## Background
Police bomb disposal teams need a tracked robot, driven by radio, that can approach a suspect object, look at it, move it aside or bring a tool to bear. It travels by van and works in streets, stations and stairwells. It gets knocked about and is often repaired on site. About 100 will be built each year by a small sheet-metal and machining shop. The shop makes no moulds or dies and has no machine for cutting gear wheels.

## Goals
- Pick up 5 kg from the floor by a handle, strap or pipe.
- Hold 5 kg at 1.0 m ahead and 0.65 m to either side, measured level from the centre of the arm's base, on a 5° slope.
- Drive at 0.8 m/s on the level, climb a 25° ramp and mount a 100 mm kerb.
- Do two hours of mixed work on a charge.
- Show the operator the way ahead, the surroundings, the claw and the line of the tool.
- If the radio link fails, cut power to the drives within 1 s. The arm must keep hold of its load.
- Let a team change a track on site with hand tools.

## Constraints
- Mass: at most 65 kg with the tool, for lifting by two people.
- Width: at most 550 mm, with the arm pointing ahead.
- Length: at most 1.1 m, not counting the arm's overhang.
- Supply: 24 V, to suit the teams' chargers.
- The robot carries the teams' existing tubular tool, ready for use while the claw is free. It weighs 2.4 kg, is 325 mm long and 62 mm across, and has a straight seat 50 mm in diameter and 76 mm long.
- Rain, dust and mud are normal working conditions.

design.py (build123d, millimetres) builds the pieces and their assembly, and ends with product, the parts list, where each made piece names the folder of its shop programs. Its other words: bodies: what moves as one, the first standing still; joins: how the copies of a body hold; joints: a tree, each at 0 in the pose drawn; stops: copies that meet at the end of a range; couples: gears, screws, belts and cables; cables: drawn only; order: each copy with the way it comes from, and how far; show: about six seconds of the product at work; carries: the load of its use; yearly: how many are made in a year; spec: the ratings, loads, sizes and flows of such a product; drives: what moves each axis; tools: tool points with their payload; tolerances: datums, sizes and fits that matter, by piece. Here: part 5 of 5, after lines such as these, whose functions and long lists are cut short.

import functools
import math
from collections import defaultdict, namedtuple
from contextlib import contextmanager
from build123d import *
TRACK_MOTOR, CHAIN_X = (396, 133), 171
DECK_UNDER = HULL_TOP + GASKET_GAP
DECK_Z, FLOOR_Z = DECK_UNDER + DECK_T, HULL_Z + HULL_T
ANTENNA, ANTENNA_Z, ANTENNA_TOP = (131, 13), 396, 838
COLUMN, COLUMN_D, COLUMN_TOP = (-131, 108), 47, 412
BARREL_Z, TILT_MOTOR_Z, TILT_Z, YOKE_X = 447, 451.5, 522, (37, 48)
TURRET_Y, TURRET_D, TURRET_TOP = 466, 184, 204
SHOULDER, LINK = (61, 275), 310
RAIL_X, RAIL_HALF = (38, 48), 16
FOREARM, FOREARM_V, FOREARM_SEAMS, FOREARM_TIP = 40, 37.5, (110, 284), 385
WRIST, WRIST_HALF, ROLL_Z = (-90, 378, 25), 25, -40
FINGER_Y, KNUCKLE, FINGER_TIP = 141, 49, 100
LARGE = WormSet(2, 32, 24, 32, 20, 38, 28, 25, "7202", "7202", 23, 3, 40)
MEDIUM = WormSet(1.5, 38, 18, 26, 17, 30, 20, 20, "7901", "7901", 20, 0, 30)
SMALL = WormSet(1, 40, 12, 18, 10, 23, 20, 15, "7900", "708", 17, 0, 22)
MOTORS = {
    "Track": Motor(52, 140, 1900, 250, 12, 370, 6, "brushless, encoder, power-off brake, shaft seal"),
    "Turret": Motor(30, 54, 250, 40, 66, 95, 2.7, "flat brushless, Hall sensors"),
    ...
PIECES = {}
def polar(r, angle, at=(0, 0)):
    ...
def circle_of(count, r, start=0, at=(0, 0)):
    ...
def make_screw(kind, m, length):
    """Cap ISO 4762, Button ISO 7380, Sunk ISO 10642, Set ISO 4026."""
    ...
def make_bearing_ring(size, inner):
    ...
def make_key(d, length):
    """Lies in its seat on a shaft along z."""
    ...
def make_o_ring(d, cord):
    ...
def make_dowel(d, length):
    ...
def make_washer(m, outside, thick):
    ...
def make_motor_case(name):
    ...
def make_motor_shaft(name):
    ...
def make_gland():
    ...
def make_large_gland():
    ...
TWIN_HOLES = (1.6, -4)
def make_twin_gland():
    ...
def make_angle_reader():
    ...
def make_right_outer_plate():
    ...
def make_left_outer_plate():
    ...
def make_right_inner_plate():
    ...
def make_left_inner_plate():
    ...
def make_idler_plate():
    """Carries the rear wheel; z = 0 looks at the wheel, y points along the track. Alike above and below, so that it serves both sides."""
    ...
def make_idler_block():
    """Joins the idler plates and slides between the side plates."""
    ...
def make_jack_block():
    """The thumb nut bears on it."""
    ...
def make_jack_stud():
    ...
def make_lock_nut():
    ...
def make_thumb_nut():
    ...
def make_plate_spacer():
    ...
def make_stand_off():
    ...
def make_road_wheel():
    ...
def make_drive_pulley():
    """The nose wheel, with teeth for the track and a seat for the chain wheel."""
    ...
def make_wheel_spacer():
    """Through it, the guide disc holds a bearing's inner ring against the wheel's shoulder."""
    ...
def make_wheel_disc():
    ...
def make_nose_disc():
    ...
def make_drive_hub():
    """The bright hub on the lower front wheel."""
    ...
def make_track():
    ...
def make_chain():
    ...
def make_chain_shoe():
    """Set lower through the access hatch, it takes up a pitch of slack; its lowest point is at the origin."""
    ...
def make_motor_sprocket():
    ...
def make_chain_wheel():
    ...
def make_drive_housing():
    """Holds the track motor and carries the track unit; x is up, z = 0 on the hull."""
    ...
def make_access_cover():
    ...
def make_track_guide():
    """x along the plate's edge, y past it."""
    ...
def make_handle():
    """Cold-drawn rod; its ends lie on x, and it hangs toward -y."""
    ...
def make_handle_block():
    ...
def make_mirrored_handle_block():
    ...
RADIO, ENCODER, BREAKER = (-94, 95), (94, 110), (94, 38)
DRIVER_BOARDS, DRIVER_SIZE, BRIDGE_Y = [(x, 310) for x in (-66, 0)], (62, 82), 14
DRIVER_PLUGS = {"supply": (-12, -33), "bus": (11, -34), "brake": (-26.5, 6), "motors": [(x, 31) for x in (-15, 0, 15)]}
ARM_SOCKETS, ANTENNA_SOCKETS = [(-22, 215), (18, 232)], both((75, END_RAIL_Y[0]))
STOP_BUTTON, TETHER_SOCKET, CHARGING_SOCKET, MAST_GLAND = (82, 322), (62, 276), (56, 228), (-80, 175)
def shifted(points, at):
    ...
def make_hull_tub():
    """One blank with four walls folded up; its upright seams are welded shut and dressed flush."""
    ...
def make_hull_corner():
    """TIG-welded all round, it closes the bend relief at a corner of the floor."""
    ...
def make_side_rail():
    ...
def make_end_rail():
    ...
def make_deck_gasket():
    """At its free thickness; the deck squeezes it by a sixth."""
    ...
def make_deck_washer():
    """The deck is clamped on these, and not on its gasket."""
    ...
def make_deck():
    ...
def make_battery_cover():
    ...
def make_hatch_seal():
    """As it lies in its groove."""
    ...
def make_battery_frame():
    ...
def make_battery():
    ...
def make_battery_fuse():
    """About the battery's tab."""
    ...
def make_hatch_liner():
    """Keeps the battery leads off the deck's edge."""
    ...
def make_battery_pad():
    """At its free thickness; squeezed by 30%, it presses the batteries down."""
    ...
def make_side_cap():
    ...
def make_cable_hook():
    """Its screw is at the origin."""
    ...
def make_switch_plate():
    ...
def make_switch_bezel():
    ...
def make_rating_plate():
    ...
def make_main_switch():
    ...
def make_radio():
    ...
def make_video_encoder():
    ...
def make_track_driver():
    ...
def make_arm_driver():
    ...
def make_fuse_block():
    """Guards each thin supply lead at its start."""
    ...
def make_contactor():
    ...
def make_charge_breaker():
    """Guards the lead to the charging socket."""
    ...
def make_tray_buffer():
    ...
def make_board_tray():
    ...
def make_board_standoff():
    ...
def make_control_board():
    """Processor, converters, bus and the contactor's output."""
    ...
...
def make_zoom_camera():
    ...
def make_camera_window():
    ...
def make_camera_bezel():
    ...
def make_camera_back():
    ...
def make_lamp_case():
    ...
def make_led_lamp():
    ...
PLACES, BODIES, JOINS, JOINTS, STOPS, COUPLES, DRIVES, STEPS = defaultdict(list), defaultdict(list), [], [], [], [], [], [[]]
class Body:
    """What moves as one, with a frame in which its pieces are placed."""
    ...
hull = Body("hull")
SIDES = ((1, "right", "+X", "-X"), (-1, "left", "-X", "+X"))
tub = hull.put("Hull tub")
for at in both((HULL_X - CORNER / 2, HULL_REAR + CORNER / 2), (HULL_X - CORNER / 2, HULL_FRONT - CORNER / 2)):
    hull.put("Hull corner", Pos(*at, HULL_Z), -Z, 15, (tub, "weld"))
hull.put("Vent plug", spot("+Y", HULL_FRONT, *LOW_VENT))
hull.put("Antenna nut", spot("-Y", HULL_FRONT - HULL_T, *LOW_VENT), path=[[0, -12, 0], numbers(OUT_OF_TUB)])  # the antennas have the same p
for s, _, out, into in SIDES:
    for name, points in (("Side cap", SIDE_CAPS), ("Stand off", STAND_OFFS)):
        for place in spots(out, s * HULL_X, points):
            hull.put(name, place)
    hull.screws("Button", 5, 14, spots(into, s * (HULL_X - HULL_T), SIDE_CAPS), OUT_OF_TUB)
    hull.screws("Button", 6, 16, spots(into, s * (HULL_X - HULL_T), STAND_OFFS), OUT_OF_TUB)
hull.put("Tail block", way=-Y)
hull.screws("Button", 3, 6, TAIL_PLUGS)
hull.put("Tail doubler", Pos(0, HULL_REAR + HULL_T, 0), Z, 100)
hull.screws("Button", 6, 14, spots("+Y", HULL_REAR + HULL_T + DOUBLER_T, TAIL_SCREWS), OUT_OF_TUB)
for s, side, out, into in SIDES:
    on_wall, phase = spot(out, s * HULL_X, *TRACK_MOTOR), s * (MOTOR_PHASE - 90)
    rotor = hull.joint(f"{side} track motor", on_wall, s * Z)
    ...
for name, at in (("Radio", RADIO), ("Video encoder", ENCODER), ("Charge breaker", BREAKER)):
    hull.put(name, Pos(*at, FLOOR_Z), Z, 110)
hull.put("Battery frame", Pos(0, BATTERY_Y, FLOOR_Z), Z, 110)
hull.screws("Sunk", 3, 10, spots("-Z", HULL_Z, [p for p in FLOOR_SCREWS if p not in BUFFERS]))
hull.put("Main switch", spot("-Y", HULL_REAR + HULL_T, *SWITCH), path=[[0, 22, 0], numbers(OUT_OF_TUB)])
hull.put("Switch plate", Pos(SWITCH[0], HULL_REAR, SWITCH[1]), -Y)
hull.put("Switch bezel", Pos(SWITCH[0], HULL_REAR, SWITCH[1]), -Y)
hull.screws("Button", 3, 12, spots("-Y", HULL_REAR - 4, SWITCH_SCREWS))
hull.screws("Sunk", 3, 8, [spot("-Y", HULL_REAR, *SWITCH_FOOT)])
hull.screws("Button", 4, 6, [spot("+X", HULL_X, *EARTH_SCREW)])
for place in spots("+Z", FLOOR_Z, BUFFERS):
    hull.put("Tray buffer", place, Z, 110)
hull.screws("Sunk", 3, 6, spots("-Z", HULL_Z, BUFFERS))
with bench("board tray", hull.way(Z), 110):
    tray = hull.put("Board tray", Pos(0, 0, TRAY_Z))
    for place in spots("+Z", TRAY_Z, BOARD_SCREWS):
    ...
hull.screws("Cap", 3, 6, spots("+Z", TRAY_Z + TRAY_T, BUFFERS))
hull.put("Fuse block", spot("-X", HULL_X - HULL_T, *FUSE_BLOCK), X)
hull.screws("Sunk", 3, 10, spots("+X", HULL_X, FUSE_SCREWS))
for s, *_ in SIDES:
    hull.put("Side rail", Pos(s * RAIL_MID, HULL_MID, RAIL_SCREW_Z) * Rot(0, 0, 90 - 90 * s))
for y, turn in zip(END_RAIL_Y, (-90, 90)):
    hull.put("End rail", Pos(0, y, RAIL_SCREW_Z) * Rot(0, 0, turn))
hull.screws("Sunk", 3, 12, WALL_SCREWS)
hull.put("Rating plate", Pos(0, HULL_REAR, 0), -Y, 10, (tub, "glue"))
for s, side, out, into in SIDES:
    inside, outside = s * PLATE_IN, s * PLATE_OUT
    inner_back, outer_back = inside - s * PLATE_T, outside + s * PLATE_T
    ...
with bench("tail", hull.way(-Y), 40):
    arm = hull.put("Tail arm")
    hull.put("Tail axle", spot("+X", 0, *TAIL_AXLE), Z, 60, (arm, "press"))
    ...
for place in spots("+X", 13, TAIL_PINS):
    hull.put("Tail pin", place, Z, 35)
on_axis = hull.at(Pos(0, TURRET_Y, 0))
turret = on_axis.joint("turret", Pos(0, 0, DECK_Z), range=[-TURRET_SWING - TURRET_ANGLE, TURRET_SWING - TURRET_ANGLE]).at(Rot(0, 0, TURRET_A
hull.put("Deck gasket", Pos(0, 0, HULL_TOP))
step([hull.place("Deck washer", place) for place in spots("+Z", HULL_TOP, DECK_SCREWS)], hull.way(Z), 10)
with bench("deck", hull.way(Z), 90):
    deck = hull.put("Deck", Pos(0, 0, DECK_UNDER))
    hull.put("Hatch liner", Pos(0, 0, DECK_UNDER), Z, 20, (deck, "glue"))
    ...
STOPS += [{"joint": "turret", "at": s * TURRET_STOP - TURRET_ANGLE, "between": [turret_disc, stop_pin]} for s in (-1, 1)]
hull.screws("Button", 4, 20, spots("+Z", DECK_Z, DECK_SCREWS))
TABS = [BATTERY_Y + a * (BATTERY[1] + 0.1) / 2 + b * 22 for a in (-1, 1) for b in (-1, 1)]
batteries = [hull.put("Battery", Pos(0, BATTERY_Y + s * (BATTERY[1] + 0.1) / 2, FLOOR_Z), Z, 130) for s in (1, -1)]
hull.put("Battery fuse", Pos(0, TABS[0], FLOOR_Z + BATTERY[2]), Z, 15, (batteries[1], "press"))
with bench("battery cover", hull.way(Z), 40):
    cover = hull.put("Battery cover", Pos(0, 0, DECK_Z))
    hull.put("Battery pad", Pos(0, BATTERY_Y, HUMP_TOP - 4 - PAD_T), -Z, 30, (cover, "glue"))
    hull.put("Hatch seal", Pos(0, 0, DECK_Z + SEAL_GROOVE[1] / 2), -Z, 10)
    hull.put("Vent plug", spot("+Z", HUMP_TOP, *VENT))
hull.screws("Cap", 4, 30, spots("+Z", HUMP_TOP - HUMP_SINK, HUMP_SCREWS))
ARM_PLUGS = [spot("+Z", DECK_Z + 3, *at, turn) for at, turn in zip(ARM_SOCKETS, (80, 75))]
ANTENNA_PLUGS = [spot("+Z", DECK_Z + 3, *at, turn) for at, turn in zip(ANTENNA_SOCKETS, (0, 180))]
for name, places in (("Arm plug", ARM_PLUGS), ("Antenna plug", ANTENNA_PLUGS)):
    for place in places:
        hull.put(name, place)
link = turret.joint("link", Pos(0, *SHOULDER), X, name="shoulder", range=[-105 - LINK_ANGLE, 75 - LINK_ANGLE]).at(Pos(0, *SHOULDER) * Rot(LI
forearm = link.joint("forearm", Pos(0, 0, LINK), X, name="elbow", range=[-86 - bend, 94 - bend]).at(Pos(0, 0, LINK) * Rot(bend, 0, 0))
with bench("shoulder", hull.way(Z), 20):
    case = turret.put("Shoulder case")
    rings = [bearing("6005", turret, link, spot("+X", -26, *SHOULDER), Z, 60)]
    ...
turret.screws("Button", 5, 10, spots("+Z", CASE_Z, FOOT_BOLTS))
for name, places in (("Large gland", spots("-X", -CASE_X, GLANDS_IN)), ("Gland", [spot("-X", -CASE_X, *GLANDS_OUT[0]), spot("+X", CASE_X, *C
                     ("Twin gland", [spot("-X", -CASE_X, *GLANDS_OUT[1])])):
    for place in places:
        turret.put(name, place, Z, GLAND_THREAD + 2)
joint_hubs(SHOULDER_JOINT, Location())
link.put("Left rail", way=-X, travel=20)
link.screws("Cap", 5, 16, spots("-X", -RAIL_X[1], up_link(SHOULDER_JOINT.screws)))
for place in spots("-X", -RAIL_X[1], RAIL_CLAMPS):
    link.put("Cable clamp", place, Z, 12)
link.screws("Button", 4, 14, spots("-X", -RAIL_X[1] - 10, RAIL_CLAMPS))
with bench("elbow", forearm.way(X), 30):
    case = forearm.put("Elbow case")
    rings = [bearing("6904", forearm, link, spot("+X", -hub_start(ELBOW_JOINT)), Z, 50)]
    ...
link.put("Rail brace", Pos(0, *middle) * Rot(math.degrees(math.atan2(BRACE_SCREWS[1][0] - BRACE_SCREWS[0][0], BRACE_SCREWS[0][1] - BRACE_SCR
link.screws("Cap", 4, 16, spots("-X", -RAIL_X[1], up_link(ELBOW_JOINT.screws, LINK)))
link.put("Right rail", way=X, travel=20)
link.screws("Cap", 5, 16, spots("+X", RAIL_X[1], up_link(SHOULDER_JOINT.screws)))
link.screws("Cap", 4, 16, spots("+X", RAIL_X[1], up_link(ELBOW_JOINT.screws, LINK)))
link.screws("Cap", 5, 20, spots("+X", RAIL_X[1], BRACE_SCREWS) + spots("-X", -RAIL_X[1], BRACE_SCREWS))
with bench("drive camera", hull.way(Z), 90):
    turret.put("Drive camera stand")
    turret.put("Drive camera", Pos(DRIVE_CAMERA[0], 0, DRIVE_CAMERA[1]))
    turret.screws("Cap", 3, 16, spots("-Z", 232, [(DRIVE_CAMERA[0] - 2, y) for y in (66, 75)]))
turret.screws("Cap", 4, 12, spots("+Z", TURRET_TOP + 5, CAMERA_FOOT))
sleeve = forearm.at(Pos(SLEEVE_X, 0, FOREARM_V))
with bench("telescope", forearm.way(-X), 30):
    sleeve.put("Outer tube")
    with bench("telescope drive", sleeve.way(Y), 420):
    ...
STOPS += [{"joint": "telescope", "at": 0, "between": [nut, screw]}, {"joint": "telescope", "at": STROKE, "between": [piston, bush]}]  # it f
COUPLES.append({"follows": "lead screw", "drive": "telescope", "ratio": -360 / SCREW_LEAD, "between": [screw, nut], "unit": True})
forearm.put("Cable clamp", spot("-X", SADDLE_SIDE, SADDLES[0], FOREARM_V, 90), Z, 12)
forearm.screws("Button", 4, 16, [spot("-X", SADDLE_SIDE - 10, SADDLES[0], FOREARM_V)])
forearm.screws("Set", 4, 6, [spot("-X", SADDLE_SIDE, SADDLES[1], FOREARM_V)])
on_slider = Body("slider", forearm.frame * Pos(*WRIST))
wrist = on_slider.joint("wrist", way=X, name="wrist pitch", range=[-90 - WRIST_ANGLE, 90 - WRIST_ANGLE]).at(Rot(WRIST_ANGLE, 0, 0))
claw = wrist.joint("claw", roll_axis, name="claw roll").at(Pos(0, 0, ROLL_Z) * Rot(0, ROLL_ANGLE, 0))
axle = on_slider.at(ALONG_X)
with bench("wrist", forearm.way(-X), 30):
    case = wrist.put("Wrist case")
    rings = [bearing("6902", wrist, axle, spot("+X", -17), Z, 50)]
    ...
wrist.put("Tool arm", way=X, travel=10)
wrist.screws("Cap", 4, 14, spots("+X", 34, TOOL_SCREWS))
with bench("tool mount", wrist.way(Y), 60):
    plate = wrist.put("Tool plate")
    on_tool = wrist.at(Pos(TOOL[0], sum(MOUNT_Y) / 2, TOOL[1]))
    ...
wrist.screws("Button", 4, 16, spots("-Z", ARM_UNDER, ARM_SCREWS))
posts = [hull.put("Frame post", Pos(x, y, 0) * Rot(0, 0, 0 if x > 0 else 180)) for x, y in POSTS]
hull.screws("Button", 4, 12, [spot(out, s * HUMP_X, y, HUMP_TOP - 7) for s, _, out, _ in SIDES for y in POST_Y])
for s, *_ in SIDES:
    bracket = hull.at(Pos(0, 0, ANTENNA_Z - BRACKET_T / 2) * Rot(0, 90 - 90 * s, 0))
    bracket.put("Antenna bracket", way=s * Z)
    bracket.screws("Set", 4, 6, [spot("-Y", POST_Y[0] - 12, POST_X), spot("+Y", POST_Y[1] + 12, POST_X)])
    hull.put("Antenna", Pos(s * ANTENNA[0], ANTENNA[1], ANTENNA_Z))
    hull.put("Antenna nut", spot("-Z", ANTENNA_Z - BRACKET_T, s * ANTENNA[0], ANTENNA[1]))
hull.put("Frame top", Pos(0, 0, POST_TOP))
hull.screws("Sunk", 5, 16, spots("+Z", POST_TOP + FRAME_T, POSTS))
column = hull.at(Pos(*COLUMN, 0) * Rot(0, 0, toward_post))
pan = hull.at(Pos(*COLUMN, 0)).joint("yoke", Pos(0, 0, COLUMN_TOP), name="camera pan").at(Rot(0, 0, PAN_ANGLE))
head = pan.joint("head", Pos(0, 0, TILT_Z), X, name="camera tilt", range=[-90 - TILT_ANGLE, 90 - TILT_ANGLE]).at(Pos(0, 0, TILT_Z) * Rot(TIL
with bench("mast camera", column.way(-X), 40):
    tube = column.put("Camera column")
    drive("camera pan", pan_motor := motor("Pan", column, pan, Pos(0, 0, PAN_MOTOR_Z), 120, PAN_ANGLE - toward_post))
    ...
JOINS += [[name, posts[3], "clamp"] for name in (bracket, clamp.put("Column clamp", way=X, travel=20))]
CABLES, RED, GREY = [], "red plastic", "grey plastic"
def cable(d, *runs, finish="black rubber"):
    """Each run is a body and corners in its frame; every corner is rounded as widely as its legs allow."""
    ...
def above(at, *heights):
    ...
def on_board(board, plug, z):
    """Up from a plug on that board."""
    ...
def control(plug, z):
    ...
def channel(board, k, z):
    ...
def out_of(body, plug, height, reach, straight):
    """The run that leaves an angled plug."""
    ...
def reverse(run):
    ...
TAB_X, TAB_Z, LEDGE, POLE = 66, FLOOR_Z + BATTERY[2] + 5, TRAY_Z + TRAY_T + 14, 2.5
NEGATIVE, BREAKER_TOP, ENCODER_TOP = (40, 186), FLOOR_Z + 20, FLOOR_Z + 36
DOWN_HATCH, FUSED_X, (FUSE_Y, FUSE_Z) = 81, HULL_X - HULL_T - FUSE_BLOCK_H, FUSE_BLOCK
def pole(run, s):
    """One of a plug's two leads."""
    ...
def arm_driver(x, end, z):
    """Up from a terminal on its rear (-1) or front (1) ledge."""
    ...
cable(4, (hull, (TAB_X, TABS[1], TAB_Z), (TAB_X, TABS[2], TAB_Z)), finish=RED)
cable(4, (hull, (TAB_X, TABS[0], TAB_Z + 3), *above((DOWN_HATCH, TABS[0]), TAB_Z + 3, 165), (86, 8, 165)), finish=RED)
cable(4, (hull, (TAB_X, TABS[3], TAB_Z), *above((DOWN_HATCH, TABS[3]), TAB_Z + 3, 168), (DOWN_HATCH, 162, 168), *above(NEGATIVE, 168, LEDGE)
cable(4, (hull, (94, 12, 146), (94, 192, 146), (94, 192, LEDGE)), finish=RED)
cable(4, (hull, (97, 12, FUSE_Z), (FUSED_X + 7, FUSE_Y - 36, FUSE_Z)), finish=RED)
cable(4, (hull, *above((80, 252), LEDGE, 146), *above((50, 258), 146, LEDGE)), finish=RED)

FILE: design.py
cable(4, (hull, *above((92, 252), LEDGE, 140), (FUSED_X + 7, 274, 140), (FUSED_X + 7, 274, FUSE_Z + 3), (FUSED_X + 7, FUSE_Y + 36, FUSE_Z + 3)), finish=RED)
cable(3, (hull, (FUSED_X, FUSE_Y - 28, 157), *pole(control("supply", 157), -1)[::-1]), finish=RED)
cable(3, (hull, *above((NEGATIVE[0] - 4, NEGATIVE[1]), LEDGE, 136), *pole(control("supply", 136), 1)[::-1]))
for d, y, terminal in ((3, 4, on_board(DRIVER_BOARDS[0], DRIVER_PLUGS["supply"], 162)), (3, 16, on_board(DRIVER_BOARDS[1], DRIVER_PLUGS["supply"], 157)), (4, 28, arm_driver(0, -1, 168))):
    z = terminal[1][2]
    cable(d, (hull, (FUSED_X, FUSE_Y + y, z), (FUSED_X - 16, FUSE_Y + y, z), *pole(terminal[::-1], 1)), finish=RED)
    cable(d, (hull, *above((NEGATIVE[0] + y / 4 - 4, NEGATIVE[1] - 3), LEDGE, z), *pole(terminal[::-1], -1)))
cable(2.5, (hull, *pole(above(CHARGING_SOCKET, DECK_Z - 14, 172), 1), (88, 160, 172), *above((BREAKER[0] - 4, BREAKER[1] + 12), 172, BREAKER_TOP)), finish=RED)
cable(2.5, (hull, *above((BREAKER[0] - 5, BREAKER[1]), BREAKER_TOP, 140), *above((DOWN_HATCH, TABS[0] + 5), 170, TAB_Z + 3), (TAB_X, TABS[0] + 5, TAB_Z + 3)), finish=RED)
cable(2.5, (hull, *pole(above(CHARGING_SOCKET, DECK_Z - 14, 156), -1), *above((NEGATIVE[0] + 8, NEGATIVE[1]), 156, LEDGE)))

# Signals in the hull
cable(3, (hull, *control("coil", 146), (70, 192, 146), (70, 192, LEDGE)), finish=GREY)
cable(3, (hull, *control("stop", 152), *above(STOP_BUTTON, 152, DECK_Z - 30)), finish=GREY)
cable(3, (hull, *control("tether", 166), *pole(above(TETHER_SOCKET, 166, DECK_Z - 14), -1)), finish=GREY)
cable(4, (hull, *control("radio", 148), (RADIO[0], 168, 148), (RADIO[0], RADIO[1] + 55, 148)), finish=GREY)
cable(4, (hull, *control("encoder", 142), (40, 162, 142), (ENCODER[0], 176, 126), (ENCODER[0], ENCODER[1] + 42, 126)), finish=GREY)
cable(3, (hull, *control("bus", 142), *above((6, 258), 142, LEDGE)), finish=GREY)
BUS = [control("bus", 139), *[on_board(board, DRIVER_PLUGS["bus"], 139) for board in DRIVER_BOARDS], arm_driver(-20, -1, 139)]
for a, b in zip(BUS, BUS[1:]):
    cable(3, (hull, *a, *b[::-1]), finish=GREY)
for (x, y), z in zip(ANTENNA_SOCKETS, (120, 150)):
    detour = [(x, y, 150), (x - 60, 0, 130), (RADIO[0], 0, z)] if x > 0 else [(x, y, z), (RADIO[0], 20, z)]
    cable(3, (hull, (x, y, DECK_Z - SOCKET_TAIL), *detour, (RADIO[0], RADIO[1] - 55, z)))

# Video from the mast and the arm to the encoder, and Ethernet from there to the radio and the tether
BLUE = "blue plastic"
for d, at, y, z in ((2, (MAST_GLAND[0] + 2, MAST_GLAND[1]), 146, 176), (3, (ARM_SOCKETS[1][0], ARM_SOCKETS[1][1] - 8), 138, 178)):
    cable(d, (hull, *above(at, DECK_UNDER, z), (ENCODER[0] - 6, 156, z), *above((ENCODER[0] - 6, y - 14), z, ENCODER_TOP)), finish=GREY)
cable(4, (hull, (ENCODER[0] - 4, ENCODER[1] + 42, 117), (ENCODER[0] - 4, 166, 117), (RADIO[0] + 4, 166, 117), (RADIO[0] + 4, RADIO[1] + 55, 117)), finish=BLUE)
cable(4, (hull, *above((ENCODER[0] - 8, 146), ENCODER_TOP, 160), (66, 200, 165), *pole(above(TETHER_SOCKET, 165, DECK_Z - 14), 1)), finish=BLUE)

# Drives in the hull, and the leads to the deck's sockets and the mast's gland
for s, *_ in SIDES:
    cable(8, (hull, *above((29 + 9 * s, 258), LEDGE, 162), (16 * s, TRACK_MOTOR[0] - 50, 162), (16 * s, TRACK_MOTOR[0] - 12, TRACK_MOTOR[1] + 22)))
TURRET_MOTOR_END = (4 - motor_at(MEDIUM) - MOTORS["Turret"].length, TURRET_Y + centres(MEDIUM) - 14, TURRET_WHEEL_Z)
cable(4, (hull, *arm_driver(-10, 1, 170), (TURRET_MOTOR_END[0], 425, 168), (TURRET_MOTOR_END[0], 462, TURRET_WHEEL_Z), TURRET_MOTOR_END))
READER_END = (0, TURRET_Y - READER_R[MEDIUM])
cable(2, (hull, *arm_driver(-24, 1, 140), (0, 362, 140), (0, 400, 112), *above(READER_END, 112, TURRET_WHEEL_Z - MEDIUM.face / 2 - 21.5)), finish=GREY)
cable(7, (hull, *arm_driver(10, 1, 166), (44, 296, 166), *above(ARM_SOCKETS[0], 166, DECK_UNDER)))
brakes = [on_board(board, DRIVER_PLUGS["brake"], 176) for board in DRIVER_BOARDS]
TO_ARM = [(4, channel(0, 2, 172)), (2, brakes[0]), (3, control("arm", 174)), (2.5, control("tool", 177)), (4, channel(1, 0, 172)), (4, channel(1, 1, 172)), (2, brakes[1])]
for (d, run), at in zip(TO_ARM, circle_of(8, 8, -45, ARM_SOCKETS[1])):
    cable(d, (hull, *run, *above(at, run[1][2], DECK_UNDER)), finish=GREY)
for run, at in zip((channel(0, 0, 170), control("mast", 160), channel(0, 1, 166)), circle_of(4, 2, 90, MAST_GLAND)):
    cable(3, (hull, *run, *above(at, run[1][2], DECK_UNDER)), finish=GREY)

# Antennas and mast camera
cable(4, (hull, *above(ANTENNA, ANTENNA_Z - 32, 352), (126, 38, 330), (122, 8, 296), (122, -44, 258), (126, -26, 212), (134, 28, 188), (134, 52, 203), (112, 66, 203), (112, 132, 203),
          (143, 138, 203), (140, 84, 178), (140, 10, 184), (146, -16, 206)), reverse(out_of(hull, ANTENNA_PLUGS[0], 11, 26, 8)))
cable(4, (hull, *above((-ANTENNA[0], ANTENNA[1]), ANTENNA_Z - 32, 340), (-135, 32, 310), (-135, 82, 268), (-135, 72, 232), (-146, 14, 226), (-150, -18, 211)),
      reverse(out_of(hull, ANTENNA_PLUGS[1], 11, 26, 10)))
cable(6, (hull, *above(MAST_GLAND, DECK_UNDER, 198, 236), (-130, 175, 236), (-126, 140, 190), (-124, 0, 186), (-124, -51, 178), (-140, -49, 216), (-138, 50, 218),
          *above(COLUMN, 218, COLUMN_CAP - 33)))
cable(3, (column, (0, 0, COLUMN_CAP + 8), (0, 0, PAN_MOTOR_Z - MOTORS["Pan"].length)), finish=GREY)
cable(3, (column, *above((0, 0), COLUMN_CAP + 8, 297), *above(PAN_WAY, 308, PAN_RING_Z[0])), finish=GREY)
cable(2, (pan, *above(NECK_WAY, PAN_RING_Z[1], TILT_MOTOR_Z), (YOKE_X[0] - MOTORS["Tilt"].length, 0, TILT_MOTOR_Z)), finish=GREY)
LANE = -YOKE_X[0] - YOKE_WALL - 3.5
cable(2, (pan, *above(NECK_WAY, PAN_RING_Z[1], TILT_MOTOR_Z), (-24, 0, TILT_MOTOR_Z), (LANE, 0, TILT_MOTOR_Z), (LANE, 0, TILT_MOTOR_Z + 14), (LANE, 12, YOKE_BOSS_Z), (LANE - 2.5, 0, TILT_Z - 16), (LANE - 2.5, 0, TILT_Z)),
      (head, (-YOKE_X[0], 0, 0), (-ZOOM[0] / 2, 0, 0)), finish=GREY)
for x in (-1.2, 1.2):
    cable(2, (head, (x, -21, -8), (x, -30, -8), (x, -24.5, 8), (x, -24.5, LAMP_Z - 3), (x, 0, LAMP_Z - 3), (8 * x, LAMP_Y[1] - 16, LAMP_Z)), finish=GREY)

# Arm
LEFT = -CASE_X - 18
cable(8, out_of(hull, ARM_PLUGS[0], 36, 42, 16), (hull, (-4, 322, 250), (4, 372, 252), (6, 372, 201), (-8, 300, 201), (-110, 310, 215)),
      (turret, (LEFT - 56, *GLANDS_IN[0]), (LEFT + 12, *GLANDS_IN[0]), (-15, *GLANDS_IN[0])))
cable(8, out_of(hull, ARM_PLUGS[1], 36, 42, 16), (hull, (30, 344, 256), (30, 404, 258), (28, 404, 209), (18, 330, 210), (-20, 282, 212), (-130, 300, 225)),
      (turret, (LEFT - 70, *GLANDS_IN[1]), (LEFT + 10, *GLANDS_IN[1]), (-15, *GLANDS_IN[1])))
cable(3, (turret, (-15, *GLANDS_IN[0]), (0, *GLANDS_IN[0]), (0, GLANDS_IN[0][0] - 6, SHOULDER_WORM_Z + 19)), finish=GREY)
cable(4, (turret, (-15, *GLANDS_IN[1]), (-15, *CAMERA_GLAND), (10, *CAMERA_GLAND), (58, *CAMERA_GLAND), (62, -30, 244), (62, 12, 220), (DRIVE_CAMERA[0], 6, DRIVE_CAMERA[1]), (DRIVE_CAMERA[0], 26, DRIVE_CAMERA[1])))
SHOULDER_READER = polar(READER_R[LARGE], 215, SHOULDER)
BIG_HOLE, SMALL_HOLE = shifted([(0, z) for z in TWIN_HOLES], GLANDS_OUT[1])
cable(2, (turret, (-31.5, *SHOULDER_READER), (-38, *SHOULDER_READER), (-66, 26, 254), (-72, *SMALL_HOLE), (-54, *SMALL_HOLE), (-27, *SMALL_HOLE), (-15, *SMALL_HOLE), (-15, *GLANDS_IN[0])), finish=GREY)

ON_RAIL = -RAIL_X[1] - 3.6


def up_rail(gland, source, y):
    """From the wiring bay, round the shoulder's axis and up the left rail."""
    return ((turret, (-15, *source), (19, *source), (19, *gland), (-80, *gland), (-86, 20 + y, 215 + y), (-74, 84 + y, 235)),
            (link, (ON_RAIL - 9, y, 20), (ON_RAIL, y, 56), (ON_RAIL, y, 78), (ON_RAIL - 9, y, 113), (ON_RAIL - 9, y, 155), (ON_RAIL, y, 192), (ON_RAIL, y, 250), (ON_RAIL - 10, y, LINK - 8 + y / 2)))


ON_SADDLE, BOX_X, (BOX_Y, BOX_Z) = SADDLE_SIDE - 3.6, -WRIST_HALF - 8, JUNCTION
SPLICE = (ON_SADDLE, 40, FOREARM_V - 8)  # moulded; the coiled cable starts here
cable(6.5, *up_rail(GLANDS_OUT[0], GLANDS_IN[0], 8), (forearm, (-56, -40, 2), (-46, -100, 10), (-44, -98, 62), (-66, -46, 54), (ON_SADDLE, 10, SPLICE[2]), SPLICE))
cable(7, *up_rail(BIG_HOLE, GLANDS_IN[1], -8), (forearm, (-58, -68, -18), (-50, -92, 36), (-46, -72, 88), (-54, -20, 78), *[(ON_SADDLE, y, FOREARM_V + 8) for y in (20, 104)], (-58, 126, 68), (-16, 190, 66)),
      reverse(out_of(forearm, FOREARM_PLUGS[0], 21, 14, 10)))
cable(4, (forearm, SPLICE, (ON_SADDLE, -68, FOREARM_V - 2), (SLEEVE_X, -68, FOREARM_V)), (sleeve, (0, SLEEVE_Y[0] - 4, 0), (0, MOTOR_PLATE_Y[0] - MOTORS["Telescope"].length, 0)))
cable(2, (forearm, (-28.5, 0, -READER_R[MEDIUM]), (-35, 0, -READER_R[MEDIUM]), (-30, 28, -READER_R[MEDIUM]), (-30, 28, 17), (ON_SADDLE, 28, 17), SPLICE), finish=GREY)
cable(4, (forearm, *above(FOREARM_SOCKETS[0], FOREARM_TOP - FOREARM_WALL, FOREARM_V), (0, motor_at(MEDIUM) + MOTORS["Elbow"].length, FOREARM_V)), finish=GREY)
cable(4, (forearm, *above(FOREARM_SOCKETS[0], FOREARM_TOP - FOREARM_WALL, FOREARM_V), *above(FOREARM_SOCKETS[1], FOREARM_V, FOREARM_TOP - FOREARM_WALL)), finish=GREY)

cable(4, out_of(forearm, FOREARM_PLUGS[1], 23, 34, 14), (forearm, (-18, 346, 74), (-42, 332, 66), (-42, 150, 60), (-42, 104, 66), (-46, 56, 66), (-76, 40, 56), (-76, 40, 30), SPLICE))

# Wrist and claw. A coiled cable, clamped to the rear saddle and to the cheek's tail, stretches with the telescope; a third clamp takes its pull off the junction box
COIL, COIL_R, COIL_Y, COIL_TURNS = (-87, 33), 21, (112, 198), 12
coil = [(x, COIL_Y[0] + (COIL_Y[1] - COIL_Y[0]) * k / 4 / COIL_TURNS, z) for k in range(4 * COIL_TURNS) for x, z in [polar(COIL_R * math.sqrt(2), -45 - 90 * k, COIL)]]
ON_TAIL, ON_WRIST = SLEEVE_X + CHEEK_X[0] - 3.6, (-WRIST_HALF - 3.6, WRIST_CLAMP[1] + 8)
cable(7, (forearm, SPLICE, (ON_SADDLE, 102, SPLICE[2]), *coil[:2 * COIL_TURNS]),
      (Body("slider", forearm.frame), *coil[2 * COIL_TURNS:], *[(ON_TAIL, y, FOREARM_V + 8) for y in (TAIL_Y - 14, TAIL_Y + 30)], (-142, TAIL_Y + 32, FOREARM_V + 8), (-150, 310, 20)),
      (wrist, (ON_WRIST[0] - 6, -44, ON_WRIST[1]), (ON_WRIST[0], -20, ON_WRIST[1]), (ON_WRIST[0], BOX_Y - 4, ON_WRIST[1]), (BOX_X + 2, BOX_Y - 4, BOX_Z + 12)))
PITCH_LEAD, RING_LEAD = (LEAD_SLOTS[0][0] + 1, centres(SMALL)), (SLIP_RING_END + 3, ROLL_Z)
cable(3, (wrist, (-10, *PITCH_LEAD), (BOX_X - 4, *PITCH_LEAD), (BOX_X - 4, BOX_Y + 9, PITCH_LEAD[1]), (BOX_X - 4, BOX_Y + 9, BOX_Z + 17)))
cable(2, (wrist, (-16.6, SLIP_RING_END, ROLL_Z), (-19.6, *RING_LEAD), (BOX_X - 2, *RING_LEAD), (BOX_X - 2, BOX_Y + 6, BOX_Z - 17)))
cable(3, (wrist, (0, ROLL_MOTOR_Y - MOTORS["Roll"].length, ROLL_Z), (0, CUP_END - 24, ROLL_Z), (-24, CUP_END - 24, ROLL_Z), (-24, -50, ROLL_Z), (BOX_X, -24, BOX_Z - 10), (BOX_X, BOX_Y - 12, BOX_Z - 10)))
cable(2, (wrist, (-26.5, -READER_R[SMALL], 0), (BOX_X - 2, -READER_R[SMALL], 0), (BOX_X - 2, BOX_Y - 12, BOX_Z)), finish=GREY)
cable(3, (wrist, (BOX_X, BOX_Y + 12, BOX_Z), (BOX_X, CLAW_CAMERA[0] - 8, BOX_Z)))
cable(2, (claw, (9.2, SLIP_RING_END, 0), (9.2, GRIP_MOTOR_Y - MOTORS["Grip"].length, 0)), finish=GREY)
OVER_WRIST = (BOX_X, BOX_Y + 4, BOX_Z + 17), (BOX_X - 2, BOX_Y + 4, WRIST_TOP + 6), (0, 44, WRIST_TOP + 6), (36, 62, WRIST_TOP + 6), (40, 66, -52)
cable(3, (wrist, *OVER_WRIST, (150, 60, -56), (160, 100, -62), (160, 128, -54)))
cable(2.5, (wrist, *[(x, y + 3, z) for x, y, z in OVER_WRIST], (150, 63, -53), (LASER[0] - 10, 60, LASER[1])))


def copies(name, shape):
    return [Compound(shape.wrapped.Moved(place.wrapped)) for place in PLACES[name]]


if __name__ == "__main__":
    assembly = Compound(children=[
        *copies("Hull tub", make_hull_tub()),  # Hull tub
        *copies("Hull corner", make_hull_corner()),  # Hull corner
        *copies("Vent plug", make_vent_plug()),  # Vent plug
        *copies("Antenna nut", make_antenna_nut()),  # Antenna nut
        *copies("Side cap", make_side_cap()),  # Side cap
        *copies("Stand off", make_stand_off()),  # Stand off
        *copies("Button screw M5x14", make_screw("Button", 5, 14)),  # Button screw M5x14
        *copies("Button screw M6x16", make_screw("Button", 6, 16)),  # Button screw M6x16
        *copies("Tail block", make_tail_block()),  # Tail block
        *copies("Button screw M3x6", make_screw("Button", 3, 6)),  # Button screw M3x6
        *copies("Tail doubler", make_tail_doubler()),  # Tail doubler
        *copies("Button screw M6x14", make_screw("Button", 6, 14)),  # Button screw M6x14
        *copies("Drive housing", make_drive_housing()),  # Drive housing
        *copies("Track motor", make_motor_case("Track")),  # Track motor
        *copies("Track motor shaft", make_motor_shaft("Track")),  # Track motor shaft
        *copies("Sunk screw M5x16", make_screw("Sunk", 5, 16)),  # Sunk screw M5x16
        *copies("Motor sprocket", make_motor_sprocket()),  # Motor sprocket
        *copies("Set screw M5x8", make_screw("Set", 5, 8)),  # Set screw M5x8
        *copies("Radio", make_radio()),  # Radio
        *copies("Video encoder", make_video_encoder()),  # Video encoder
        *copies("Charge breaker", make_charge_breaker()),  # Charge breaker
        *copies("Battery frame", make_battery_frame()),  # Battery frame
        *copies("Sunk screw M3x10", make_screw("Sunk", 3, 10)),  # Sunk screw M3x10
        *copies("Main switch", make_main_switch()),  # Main switch
        *copies("Switch plate", make_switch_plate()),  # Switch plate
        *copies("Switch bezel", make_switch_bezel()),  # Switch bezel
        *copies("Button screw M3x12", make_screw("Button", 3, 12)),  # Button screw M3x12
        *copies("Sunk screw M3x8", make_screw("Sunk", 3, 8)),  # Sunk screw M3x8
        *copies("Button screw M4x6", make_screw("Button", 4, 6)),  # Button screw M4x6
        *copies("Tray buffer", make_tray_buffer()),  # Tray buffer
        *copies("Sunk screw M3x6", make_screw("Sunk", 3, 6)),  # Sunk screw M3x6
        *copies("Board tray", make_board_tray()),  # Board tray
        *copies("Board standoff", make_board_standoff()),  # Board standoff
        *copies("Thermal pad", make_thermal_pad()),  # Thermal pad
        *copies("Control board", make_control_board()),  # Control board
        *copies("Driver board", make_driver_board()),  # Driver board
        *copies("Cap screw M3x8", make_screw("Cap", 3, 8)),  # Cap screw M3x8
        *copies("Track driver", make_track_driver()),  # Track driver
        *copies("Arm driver", make_arm_driver()),  # Arm driver
        *copies("Contactor", make_contactor()),  # Contactor
        *copies("Cap screw M3x6", make_screw("Cap", 3, 6)),  # Cap screw M3x6
        *copies("Fuse block", make_fuse_block()),  # Fuse block
        *copies("Side rail", make_side_rail()),  # Side rail
        *copies("End rail", make_end_rail()),  # End rail
        *copies("Sunk screw M3x12", make_screw("Sunk", 3, 12)),  # Sunk screw M3x12
        *copies("Rating plate", make_rating_plate()),  # Rating plate
        *copies("Right inner plate", make_right_inner_plate()),  # Right inner plate
        *copies("Bearing 6806 outer ring", make_bearing_ring("6806", False)),  # Bearing 6806 outer ring
        *copies("Bearing 6806 inner ring", make_bearing_ring("6806", True)),  # Bearing 6806 inner ring
        *copies("Plate spacer", make_plate_spacer()),  # Plate spacer
        *copies("Jack block", make_jack_block()),  # Jack block
        *copies("Cap screw M6x20", make_screw("Cap", 6, 20)),  # Cap screw M6x20
        *copies("Sunk screw M6x20", make_screw("Sunk", 6, 20)),  # Sunk screw M6x20
        *copies("Chain shoe", make_chain_shoe()),  # Chain shoe
        *copies("Cap screw M5x20", make_screw("Cap", 5, 20)),  # Cap screw M5x20
        *copies("Track guide", make_track_guide()),  # Track guide
        *copies("Cap screw M3x12", make_screw("Cap", 3, 12)),  # Cap screw M3x12
        *copies("Road wheel", make_road_wheel()),  # Road wheel
        *copies("Drive pulley", make_drive_pulley()),  # Drive pulley
        *copies("Chain wheel", make_chain_wheel()),  # Chain wheel
        *copies("Button screw M4x10", make_screw("Button", 4, 10)),  # Button screw M4x10
        *copies("Chain", make_chain()),  # Chain
        *copies("Idler block", make_idler_block()),  # Idler block
        *copies("Dowel 10x70", make_dowel(10, 70)),  # Dowel 10x70
        *copies("Jack stud", make_jack_stud()),  # Jack stud
        *copies("Lock nut", make_lock_nut()),  # Lock nut
        *copies("Thumb nut", make_thumb_nut()),  # Thumb nut
        *copies("Idler plate", make_idler_plate()),  # Idler plate
        *copies("Right outer plate", make_right_outer_plate()),  # Right outer plate
        *copies("Handle", make_handle()),  # Handle
        *copies("Mirrored handle block", make_mirrored_handle_block()),  # Mirrored handle block
        *copies("Handle block", make_handle_block()),  # Handle block
        *copies("Cap screw M4x20", make_screw("Cap", 4, 20)),  # Cap screw M4x20
        *copies("Sunk screw M4x14", make_screw("Sunk", 4, 14)),  # Sunk screw M4x14
        *copies("Track", make_track()),  # Track
        *copies("Button screw M5x16", make_screw("Button", 5, 16)),  # Button screw M5x16
        *copies("Wheel spacer", make_wheel_spacer()),  # Wheel spacer
        *copies("Wheel disc", make_wheel_disc()),  # Wheel disc
        *copies("Cap screw M5x12", make_screw("Cap", 5, 12)),  # Cap screw M5x12
        *copies("Drive hub", make_drive_hub()),  # Drive hub
        *copies("Cap screw M5x16", make_screw("Cap", 5, 16)),  # Cap screw M5x16
        *copies("Nose disc", make_nose_disc()),  # Nose disc
        *copies("Access cover", make_access_cover()),  # Access cover
        *copies("Button screw M3x8", make_screw("Button", 3, 8)),  # Button screw M3x8
        *copies("Left inner plate", make_left_inner_plate()),  # Left inner plate
        *copies("Left outer plate", make_left_outer_plate()),  # Left outer plate
        *copies("Tail arm", make_tail_arm()),  # Tail arm
        *copies("Tail axle", make_tail_axle()),  # Tail axle
        *copies("Set screw M4x6", make_screw("Set", 4, 6)),  # Set screw M4x6
        *copies("Tail disc", make_tail_disc()),  # Tail disc
        *copies("Washer 15", make_washer(5, 15, 1.5)),  # Washer 15
        *copies("Button screw M5x8", make_screw("Button", 5, 8)),  # Button screw M5x8
        *copies("Tail pin", make_tail_pin()),  # Tail pin
        *copies("Deck gasket", make_deck_gasket()),  # Deck gasket
        *copies("Deck washer", make_deck_washer()),  # Deck washer
        *copies("Deck", make_deck()),  # Deck
        *copies("Hatch liner", make_hatch_liner()),  # Hatch liner
        *copies("Dowel 8x12", make_dowel(8, 12)),  # Dowel 8x12
        *copies("Turret outer ring", make_turret_outer_ring()),  # Turret outer ring
        *copies("Turret inner ring", make_turret_inner_ring()),  # Turret inner ring
        *copies("Turret disc", make_turret_disc()),  # Turret disc
        *copies("O ring 77x2", make_o_ring(77, 2)),  # O ring 77x2
        *copies("Turret spindle", make_turret_spindle()),  # Turret spindle
        *copies("Key 6x6x14", make_key(20, 14)),  # Key 6x6x14
        *copies("Medium wheel", make_medium_wheel()),  # Medium wheel
        *copies("Medium code ring", make_medium_code_ring()),  # Medium code ring
        *copies("Washer 26", make_washer(5, 26, 1.5)),  # Washer 26
        *copies("Turret case", make_turret_case()),  # Turret case
        *copies("Bearing 7901 outer ring", make_bearing_ring("7901", False)),  # Bearing 7901 outer ring
        *copies("Bearing 7901 inner ring", make_bearing_ring("7901", True)),  # Bearing 7901 inner ring
        *copies("Cap screw M5x55", make_screw("Cap", 5, 55)),  # Cap screw M5x55
        *copies("Medium worm", make_medium_worm()),  # Medium worm
        *copies("Medium adapter", make_medium_adapter()),  # Medium adapter
        *copies("Turret motor", make_motor_case("Turret")),  # Turret motor
        *copies("Turret motor shaft", make_motor_shaft("Turret")),  # Turret motor shaft
        *copies("Cap screw M3x10", make_screw("Cap", 3, 10)),  # Cap screw M3x10
        *copies("Sunk screw M5x12", make_screw("Sunk", 5, 12)),  # Sunk screw M5x12
        *copies("Angle reader", make_angle_reader()),  # Angle reader
        *copies("Arm socket", make_arm_socket()),  # Arm socket
        *copies("Tether socket", make_tether_socket()),  # Tether socket
        *copies("Charging socket", make_charging_socket()),  # Charging socket
        *copies("Gland", make_gland()),  # Gland
        *copies("Stop button", make_stop_button()),  # Stop button
        *copies("Antenna socket", make_antenna_socket()),  # Antenna socket
        *copies("Cable hook", make_cable_hook()),  # Cable hook
        *copies("Button screw M4x20", make_screw("Button", 4, 20)),  # Button screw M4x20
        *copies("Battery", make_battery()),  # Battery
        *copies("Battery fuse", make_battery_fuse()),  # Battery fuse
        *copies("Battery cover", make_battery_cover()),  # Battery cover
        *copies("Battery pad", make_battery_pad()),  # Battery pad
        *copies("Hatch seal", make_hatch_seal()),  # Hatch seal
        *copies("Cap screw M4x30", make_screw("Cap", 4, 30)),  # Cap screw M4x30
        *copies("Arm plug", make_arm_plug()),  # Arm plug
        *copies("Antenna plug", make_antenna_plug()),  # Antenna plug
        *copies("Shoulder case", make_shoulder_case()),  # Shoulder case
        *copies("Bearing 6005 outer ring", make_bearing_ring("6005", False)),  # Bearing 6005 outer ring
        *copies("Bearing 6005 inner ring", make_bearing_ring("6005", True)),  # Bearing 6005 inner ring
        *copies("Bearing 7202 outer ring", make_bearing_ring("7202", False)),  # Bearing 7202 outer ring
        *copies("Bearing 7202 inner ring", make_bearing_ring("7202", True)),  # Bearing 7202 inner ring
        *copies("Shoulder shaft", make_shoulder_shaft()),  # Shoulder shaft
        *copies("Key 8x7x25", make_key(25, 25)),  # Key 8x7x25
        *copies("Large wheel", make_large_wheel()),  # Large wheel
        *copies("Large code ring", make_large_code_ring()),  # Large code ring
        *copies("Large worm", make_large_worm()),  # Large worm
        *copies("Worm cap", make_worm_cap()),  # Worm cap
        *copies("Large adapter", make_large_adapter()),  # Large adapter
        *copies("Shoulder motor", make_motor_case("Shoulder")),  # Shoulder motor
        *copies("Shoulder motor shaft", make_motor_shaft("Shoulder")),  # Shoulder motor shaft
        *copies("Sunk screw M4x16", make_screw("Sunk", 4, 16)),  # Sunk screw M4x16
        *copies("Sunk screw M4x12", make_screw("Sunk", 4, 12)),  # Sunk screw M4x12
        *copies("Motor lid", make_motor_lid()),  # Motor lid
        *copies("Shoulder cover", make_shoulder_cover()),  # Shoulder cover
        *copies("Cap screw M4x12", make_screw("Cap", 4, 12)),  # Cap screw M4x12
        *copies("Wiring cap", make_wiring_cap()),  # Wiring cap
        *copies("Arm bumper", make_arm_bumper()),  # Arm bumper
        *copies("Shoulder foot", make_shoulder_foot()),  # Shoulder foot
        *copies("Sunk screw M4x10", make_screw("Sunk", 4, 10)),  # Sunk screw M4x10
        *copies("Button screw M5x10", make_screw("Button", 5, 10)),  # Button screw M5x10
        *copies("Large gland", make_large_gland()),  # Large gland
        *copies("Twin gland", make_twin_gland()),  # Twin gland
        *copies("Shoulder hub", make_shoulder_hub()),  # Shoulder hub
        *copies("Dowel 6x12", make_dowel(6, 12)),  # Dowel 6x12
        *copies("O ring 28.5x1.5", make_o_ring(28.5, 1.5)),  # O ring 28.5x1.5
        *copies("Key 6x6x16", make_key(20, 16)),  # Key 6x6x16
        *copies("Left rail", make_left_rail()),  # Left rail
        *copies("Cable clamp", make_cable_clamp()),  # Cable clamp
        *copies("Button screw M4x14", make_screw("Button", 4, 14)),  # Button screw M4x14
        *copies("Elbow case", make_elbow_case()),  # Elbow case
        *copies("Bearing 6904 outer ring", make_bearing_ring("6904", False)),  # Bearing 6904 outer ring
        *copies("Bearing 6904 inner ring", make_bearing_ring("6904", True)),  # Bearing 6904 inner ring
        *copies("Elbow shaft", make_elbow_shaft()),  # Elbow shaft
        *copies("Key 6x6x20", make_key(20, 20)),  # Key 6x6x20
        *copies("Elbow motor", make_motor_case("Elbow")),  # Elbow motor
        *copies("Elbow motor shaft", make_motor_shaft("Elbow")),  # Elbow motor shaft
        *copies("Elbow cover", make_elbow_cover()),  # Elbow cover
        *copies("Cap screw M2.5x6", make_screw("Cap", 2.5, 6)),  # Cap screw M2.5x6
        *copies("Elbow hub", make_elbow_hub()),  # Elbow hub
        *copies("Dowel 4x12", make_dowel(4, 12)),  # Dowel 4x12
        *copies("O ring 22.5x1.5", make_o_ring(22.5, 1.5)),  # O ring 22.5x1.5
        *copies("Key 5x5x18", make_key(15, 18)),  # Key 5x5x18
        *copies("Forearm tube", make_forearm_tube()),  # Forearm tube
        *copies("Forearm nose", make_forearm_nose()),  # Forearm nose
        *copies("Forearm socket", make_forearm_socket()),  # Forearm socket
        *copies("Forearm plug", make_forearm_plug()),  # Forearm plug

        *copies("Wrist plug", make_wrist_plug()),  # Wrist plug
        *copies("Rail brace", make_rail_brace()),  # Rail brace
        *copies("Cap screw M4x16", make_screw("Cap", 4, 16)),  # Cap screw M4x16
        *copies("Right rail", make_right_rail()),  # Right rail
        *copies("Drive camera stand", make_drive_camera_stand()),  # Drive camera stand
        *copies("Drive camera", make_drive_camera()),  # Drive camera
        *copies("Cap screw M3x16", make_screw("Cap", 3, 16)),  # Cap screw M3x16
        *copies("Outer tube", make_outer_tube()),  # Outer tube
        *copies("Thrust block", make_thrust_block()),  # Thrust block
        *copies("Bearing 6901 outer ring", make_bearing_ring("6901", False)),  # Bearing 6901 outer ring
        *copies("Bearing 6901 inner ring", make_bearing_ring("6901", True)),  # Bearing 6901 inner ring
        *copies("Lead screw", make_lead_screw()),  # Lead screw
        *copies("Circlip", make_circlip()),  # Circlip
        *copies("Telescope motor plate", make_telescope_motor_plate()),  # Telescope motor plate
        *copies("Telescope motor", make_motor_case("Telescope")),  # Telescope motor
        *copies("Telescope motor shaft", make_motor_shaft("Telescope")),  # Telescope motor shaft
        *copies("Tube plug", make_tube_plug()),  # Tube plug
        *copies("Inner tube", make_inner_tube()),  # Inner tube
        *copies("Tube head", make_tube_head()),  # Tube head
        *copies("Tube bush", make_tube_bush()),  # Tube bush
        *copies("Tube piston", make_tube_piston()),  # Tube piston
        *copies("Sunk screw M2.5x8", make_screw("Sunk", 2.5, 8)),  # Sunk screw M2.5x8
        *copies("Lead nut", make_lead_nut()),  # Lead nut
        *copies("Sunk screw M2.5x10", make_screw("Sunk", 2.5, 10)),  # Sunk screw M2.5x10
        *copies("Button screw M3x4", make_screw("Button", 3, 4)),  # Button screw M3x4
        *copies("Tube saddle", make_tube_saddle()),  # Tube saddle
        *copies("Button screw M4x16", make_screw("Button", 4, 16)),  # Button screw M4x16
        *copies("Wrist case", make_wrist_case()),  # Wrist case
        *copies("Bearing 6902 outer ring", make_bearing_ring("6902", False)),  # Bearing 6902 outer ring
        *copies("Bearing 6902 inner ring", make_bearing_ring("6902", True)),  # Bearing 6902 inner ring
        *copies("Bearing 708 outer ring", make_bearing_ring("708", False)),  # Bearing 708 outer ring
        *copies("Bearing 708 inner ring", make_bearing_ring("708", True)),  # Bearing 708 inner ring
        *copies("Wrist cap", make_wrist_cap()),  # Wrist cap
        *copies("Wrist axle", make_wrist_axle()),  # Wrist axle
        *copies("Key 5x5x16", make_key(15, 16)),  # Key 5x5x16
        *copies("Small wheel", make_small_wheel()),  # Small wheel
        *copies("Small code ring", make_small_code_ring()),  # Small code ring
        *copies("Washer 19", make_washer(5, 19, 1.5)),  # Washer 19
        *copies("Small worm", make_small_worm()),  # Small worm
        *copies("Bearing 7900 outer ring", make_bearing_ring("7900", False)),  # Bearing 7900 outer ring
        *copies("Bearing 7900 inner ring", make_bearing_ring("7900", True)),  # Bearing 7900 inner ring
        *copies("Small adapter", make_small_adapter()),  # Small adapter
        *copies("Wrist motor", make_motor_case("Wrist")),  # Wrist motor
        *copies("Wrist motor shaft", make_motor_shaft("Wrist")),  # Wrist motor shaft
        *copies("Cap screw M2x8", make_screw("Cap", 2, 8)),  # Cap screw M2x8
        *copies("Roll motor", make_motor_case("Roll")),  # Roll motor
        *copies("Roll motor shaft", make_motor_shaft("Roll")),  # Roll motor shaft
        *copies("Motor cup", make_motor_cup()),  # Motor cup
        *copies("Set screw M3x8", make_screw("Set", 3, 8)),  # Set screw M3x8
        *copies("Roll spindle", make_roll_spindle()),  # Roll spindle
        *copies("Slip ring stator", make_slip_ring_stator()),  # Slip ring stator
        *copies("Slip ring rotor", make_slip_ring_rotor()),  # Slip ring rotor
        *copies("Wrist plate", make_wrist_plate()),  # Wrist plate
        *copies("Grip motor", make_motor_case("Grip")),  # Grip motor
        *copies("Grip motor shaft", make_motor_shaft("Grip")),  # Grip motor shaft
        *copies("Palm", make_palm()),  # Palm
        *copies("Finger wheel", make_finger_wheel()),  # Finger wheel
        *copies("Finger plate", make_finger_plate()),  # Finger plate
        *copies("Dowel 4x18", make_dowel(4, 18)),  # Dowel 4x18
        *copies("Knuckle spacer", make_knuckle_spacer()),  # Knuckle spacer
        *copies("Finger tip", make_finger_tip()),  # Finger tip
        *copies("Finger pad", make_finger_pad()),  # Finger pad
        *copies("Dowel 6x36", make_dowel(6, 36)),  # Dowel 6x36
        *copies("Grease plug", make_grease_plug()),  # Grease plug
        *copies("Claw camera", make_claw_camera()),  # Claw camera
        *copies("Junction box", make_junction_box()),  # Junction box
        *copies("Wrist cheek", make_wrist_cheek()),  # Wrist cheek
        *copies("Cap screw M5x35", make_screw("Cap", 5, 35)),  # Cap screw M5x35
        *copies("Tool arm", make_tool_arm()),  # Tool arm
        *copies("Cap screw M4x14", make_screw("Cap", 4, 14)),  # Cap screw M4x14
        *copies("Tool plate", make_tool_plate()),  # Tool plate
        *copies("Laser pointer", make_laser_pointer()),  # Laser pointer
        *copies("Tool jaw", make_tool_jaw()),  # Tool jaw
        *copies("Threaded jaw", make_threaded_jaw()),  # Threaded jaw
        *copies("Dowel 5x36", make_dowel(5, 36)),  # Dowel 5x36
        *copies("Tool", make_tool()),  # Tool
        *copies("Clamp knob", make_clamp_knob()),  # Clamp knob
        *copies("Tool tongue", make_tool_tongue()),  # Tool tongue
        *copies("Aiming camera", make_aiming_camera()),  # Aiming camera
        *copies("Frame post", make_frame_post()),  # Frame post
        *copies("Button screw M4x12", make_screw("Button", 4, 12)),  # Button screw M4x12
        *copies("Antenna bracket", make_antenna_bracket()),  # Antenna bracket
        *copies("Antenna", make_antenna()),  # Antenna
        *copies("Frame top", make_frame_top()),  # Frame top
        *copies("Camera column", make_camera_column()),  # Camera column
        *copies("Pan motor", make_motor_case("Pan")),  # Pan motor
        *copies("Pan motor shaft", make_motor_shaft("Pan")),  # Pan motor shaft
        *copies("Cap screw M2x6", make_screw("Cap", 2, 6)),  # Cap screw M2x6
        *copies("Column cap", make_column_cap()),  # Column cap
        *copies("Mast connector", make_mast_connector()),  # Mast connector
        *copies("Column bracket", make_column_bracket()),  # Column bracket
        *copies("Cap screw M4x8", make_screw("Cap", 4, 8)),  # Cap screw M4x8
        *copies("Yoke barrel", make_yoke_barrel()),  # Yoke barrel
        *copies("Pan neck", make_pan_neck()),  # Pan neck
        *copies("Cable sleeve", make_cable_sleeve()),  # Cable sleeve
        *copies("Pan ring stator", make_pan_ring_stator()),  # Pan ring stator
        *copies("Pan ring rotor", make_pan_ring_rotor()),  # Pan ring rotor
        *copies("Yoke arm", make_yoke_arm()),  # Yoke arm
        *copies("Tilt bush", make_tilt_bush()),  # Tilt bush
        *copies("Tilt motor", make_motor_case("Tilt")),  # Tilt motor
        *copies("Tilt motor shaft", make_motor_shaft("Tilt")),  # Tilt motor shaft
        *copies("Sunk screw M2x8", make_screw("Sunk", 2, 8)),  # Sunk screw M2x8
        *copies("Cable bush", make_cable_bush()),  # Cable bush
        *copies("Camera case", make_camera_case()),  # Camera case
        *copies("Zoom camera", make_zoom_camera()),  # Zoom camera
        *copies("Camera window", make_camera_window()),  # Camera window
        *copies("Camera bezel", make_camera_bezel()),  # Camera bezel
        *copies("Camera back", make_camera_back()),  # Camera back
        *copies("Lamp case", make_lamp_case()),  # Lamp case
        *copies("Cap screw M3x30", make_screw("Cap", 3, 30)),  # Cap screw M3x30
        *copies("Led lamp", make_led_lamp()),  # Led lamp
        *copies("Tilt pin", make_tilt_pin()),  # Tilt pin
        *copies("Cable pin", make_cable_pin()),  # Cable pin
        *copies("Set screw M3x10", make_screw("Set", 3, 10)),  # Set screw M3x10
        *copies("Motor pulley", make_motor_pulley()),  # Motor pulley
        *copies("Tilt pulley", make_tilt_pulley()),  # Tilt pulley
        *copies("Tilt belt", make_tilt_belt()),  # Tilt belt
        *copies("Yoke cover", make_yoke_cover()),  # Yoke cover
        *copies("Column clamp", make_column_clamp()),  # Column clamp
    ])

product = {
    "name": "Tracked bomb disposal robot",
    "yearly": 100,

    "pieces": PIECES,
    "bodies": BODIES,
    "joins": JOINS,  # every screw is set in locking thread sealant, and housings and covers are closed with liquid gasket; both are left out
    "joints": JOINTS,
    "stops": STOPS,
    "couples": COUPLES,
    # At full reach, 1230 from the turret's axis, with 5 kg and the tool, the shoulder holds 143 N m, the elbow 93 and the wrist 15.
    # The controller keeps the tool point within 1130 of that axis up to 50 degrees from ahead, within 900 up to 60, and within 750 beyond:
    # there the robot stands with 5 kg on a slope of 5 degrees. On steeper ground its tilt sensor shortens these. At full reach to the side it bears 1.5 kg.
    "drives": DRIVES,
    "tools": [{"on": "Palm-1", "at": claw.point(0, FINGER_Y + FINGER_TIP - 12, 0), "payload_kg": 5}],
    "carries": [{"on": ["Finger tip-1", "Finger tip-2"], "newtons": 50}],
    # Rails:   24 V battery: two 12 V 10 Ah batteries in series, a 50 A fuse on the positive tab, then the main switch and its 40 A breaker; 4 mm2 wire.
    #          24 V charge, 2.5 A (0.25 C, at which the batteries give off no gas): from the deck's socket through its own 4 A breaker; the charger is outside.
    #          24 V drives, 40 A: behind the contactor, to the track driver, and through the fuse block to the arm driver (20 A) and the two driver boards (10 A each).
    #          24 V control, 5 A: from the main switch through the fuse block to the control board.
    #          12 V 3 A (radio, video encoder, cameras, lamps) and 5 V 3 A (logic, laser): converters on the control board.
    #          5 V 3 A (logic, encoders, angle sensors): a converter on each driver board; its three bridges bear 10 A peak each.
    #          24 V tool outlet, 1 A: behind the stop button, a fuse and a two-pole relay on the control board; it ends at the junction box on the wrist.
    # Stop:    the stop button lies in series with the contactor's coil and the control board's output, which also opens 0.5 s after the link is lost.
    #          The drives then lose their supply, and the brakes of tracks, shoulder, elbow, wrist pitch, roll and grip close; no weight turns the other axes.
    # Tracks:  motor, encoder and brake of each side: track driver, 2 x 30 A, by the two 8 mm cables.
    # Arm driver, 4 x 10 A: turret motor, Hall sensors and angle reader by their own leads; shoulder, wrist pitch and grip by the first arm socket, on 31 of its
    #          37 pins: 12 for the phases (the shoulder's are doubled), 9 Hall lines, 2 angle readers, 6 brake lines, 5 V and ground.
    # Board 1: pan and tilt motors, encoders and angle sensors by the mast cable; roll motor, encoder, angle sensor and brake by the second arm socket.
    # Board 2: elbow motor, encoder, angle reader and brake, telescope motor and encoder by the second arm socket. The boards are alike, so its third bridge is spare.
    #          That socket also takes the drive, claw and aiming cameras, the laser and the tool outlet: 32 of 37 pins.
    # Mast:    6 mm cable, 17 pins: pan and tilt from board 1; 12 V, lamps and zoom from the control board; video to the encoder. A 12-way slip ring feeds the yoke.
    # Arm:     6.5 mm cable from the wiring bay: telescope and the elbow's reader at the splice, and on by the coiled cable to the junction box: wrist pitch, roll,
    #          grip (through the slip ring), laser and tool outlet.
    #          7 mm cable, metal plug: elbow motor (5 A, on four pins each way), its encoder and its brake; on by the yellow plug and the splice to the claw and aiming cameras.
    # Links:   the boards and both drivers share one CAN bus. The four cameras go to the video encoder, and from there by Ethernet to the radio and to the tether socket.
    "cables": CABLES,
    "tolerances": {name: {"features": [{"at": [TENON_X + 0.7, y, 0], "place": 0.02} for y in faces]}  # the tube's head is keyed in the cheek's slot
                   for name, faces in (("Tube head", (SLIDER_Y[1], HEAD_END)), ("Wrist cheek", CHEEK_SLOT))},
    "order": STEPS[0],
    "show": [
        {"move": {"camera pan": -175, "camera tilt": 15, "turret": 22, "right track": -360, "left track": -360}, "seconds": 1.5},
        {"move": {"shoulder": -50, "elbow": 15, "telescope": 200, "wrist pitch": -15, "claw roll": 30, "grip": 45, "camera tilt": -10}, "seconds": 1.5},
        {"move": {"grip": 0}, "seconds": 0.8},
        {"move": {"shoulder": 10, "elbow": 5, "telescope": 0, "wrist pitch": 25, "claw roll": 120, "camera tilt": 20}, "seconds": 1.2},
        {"move": {"turret": 70, "camera pan": -130, "right track": 0, "left track": 0}, "seconds": 1},
    ],
    "spec": {"grams": 56000 + 2400, "volts": 24, "run_hours": 2},  # the robot, and an estimate for the tool that it carries
}
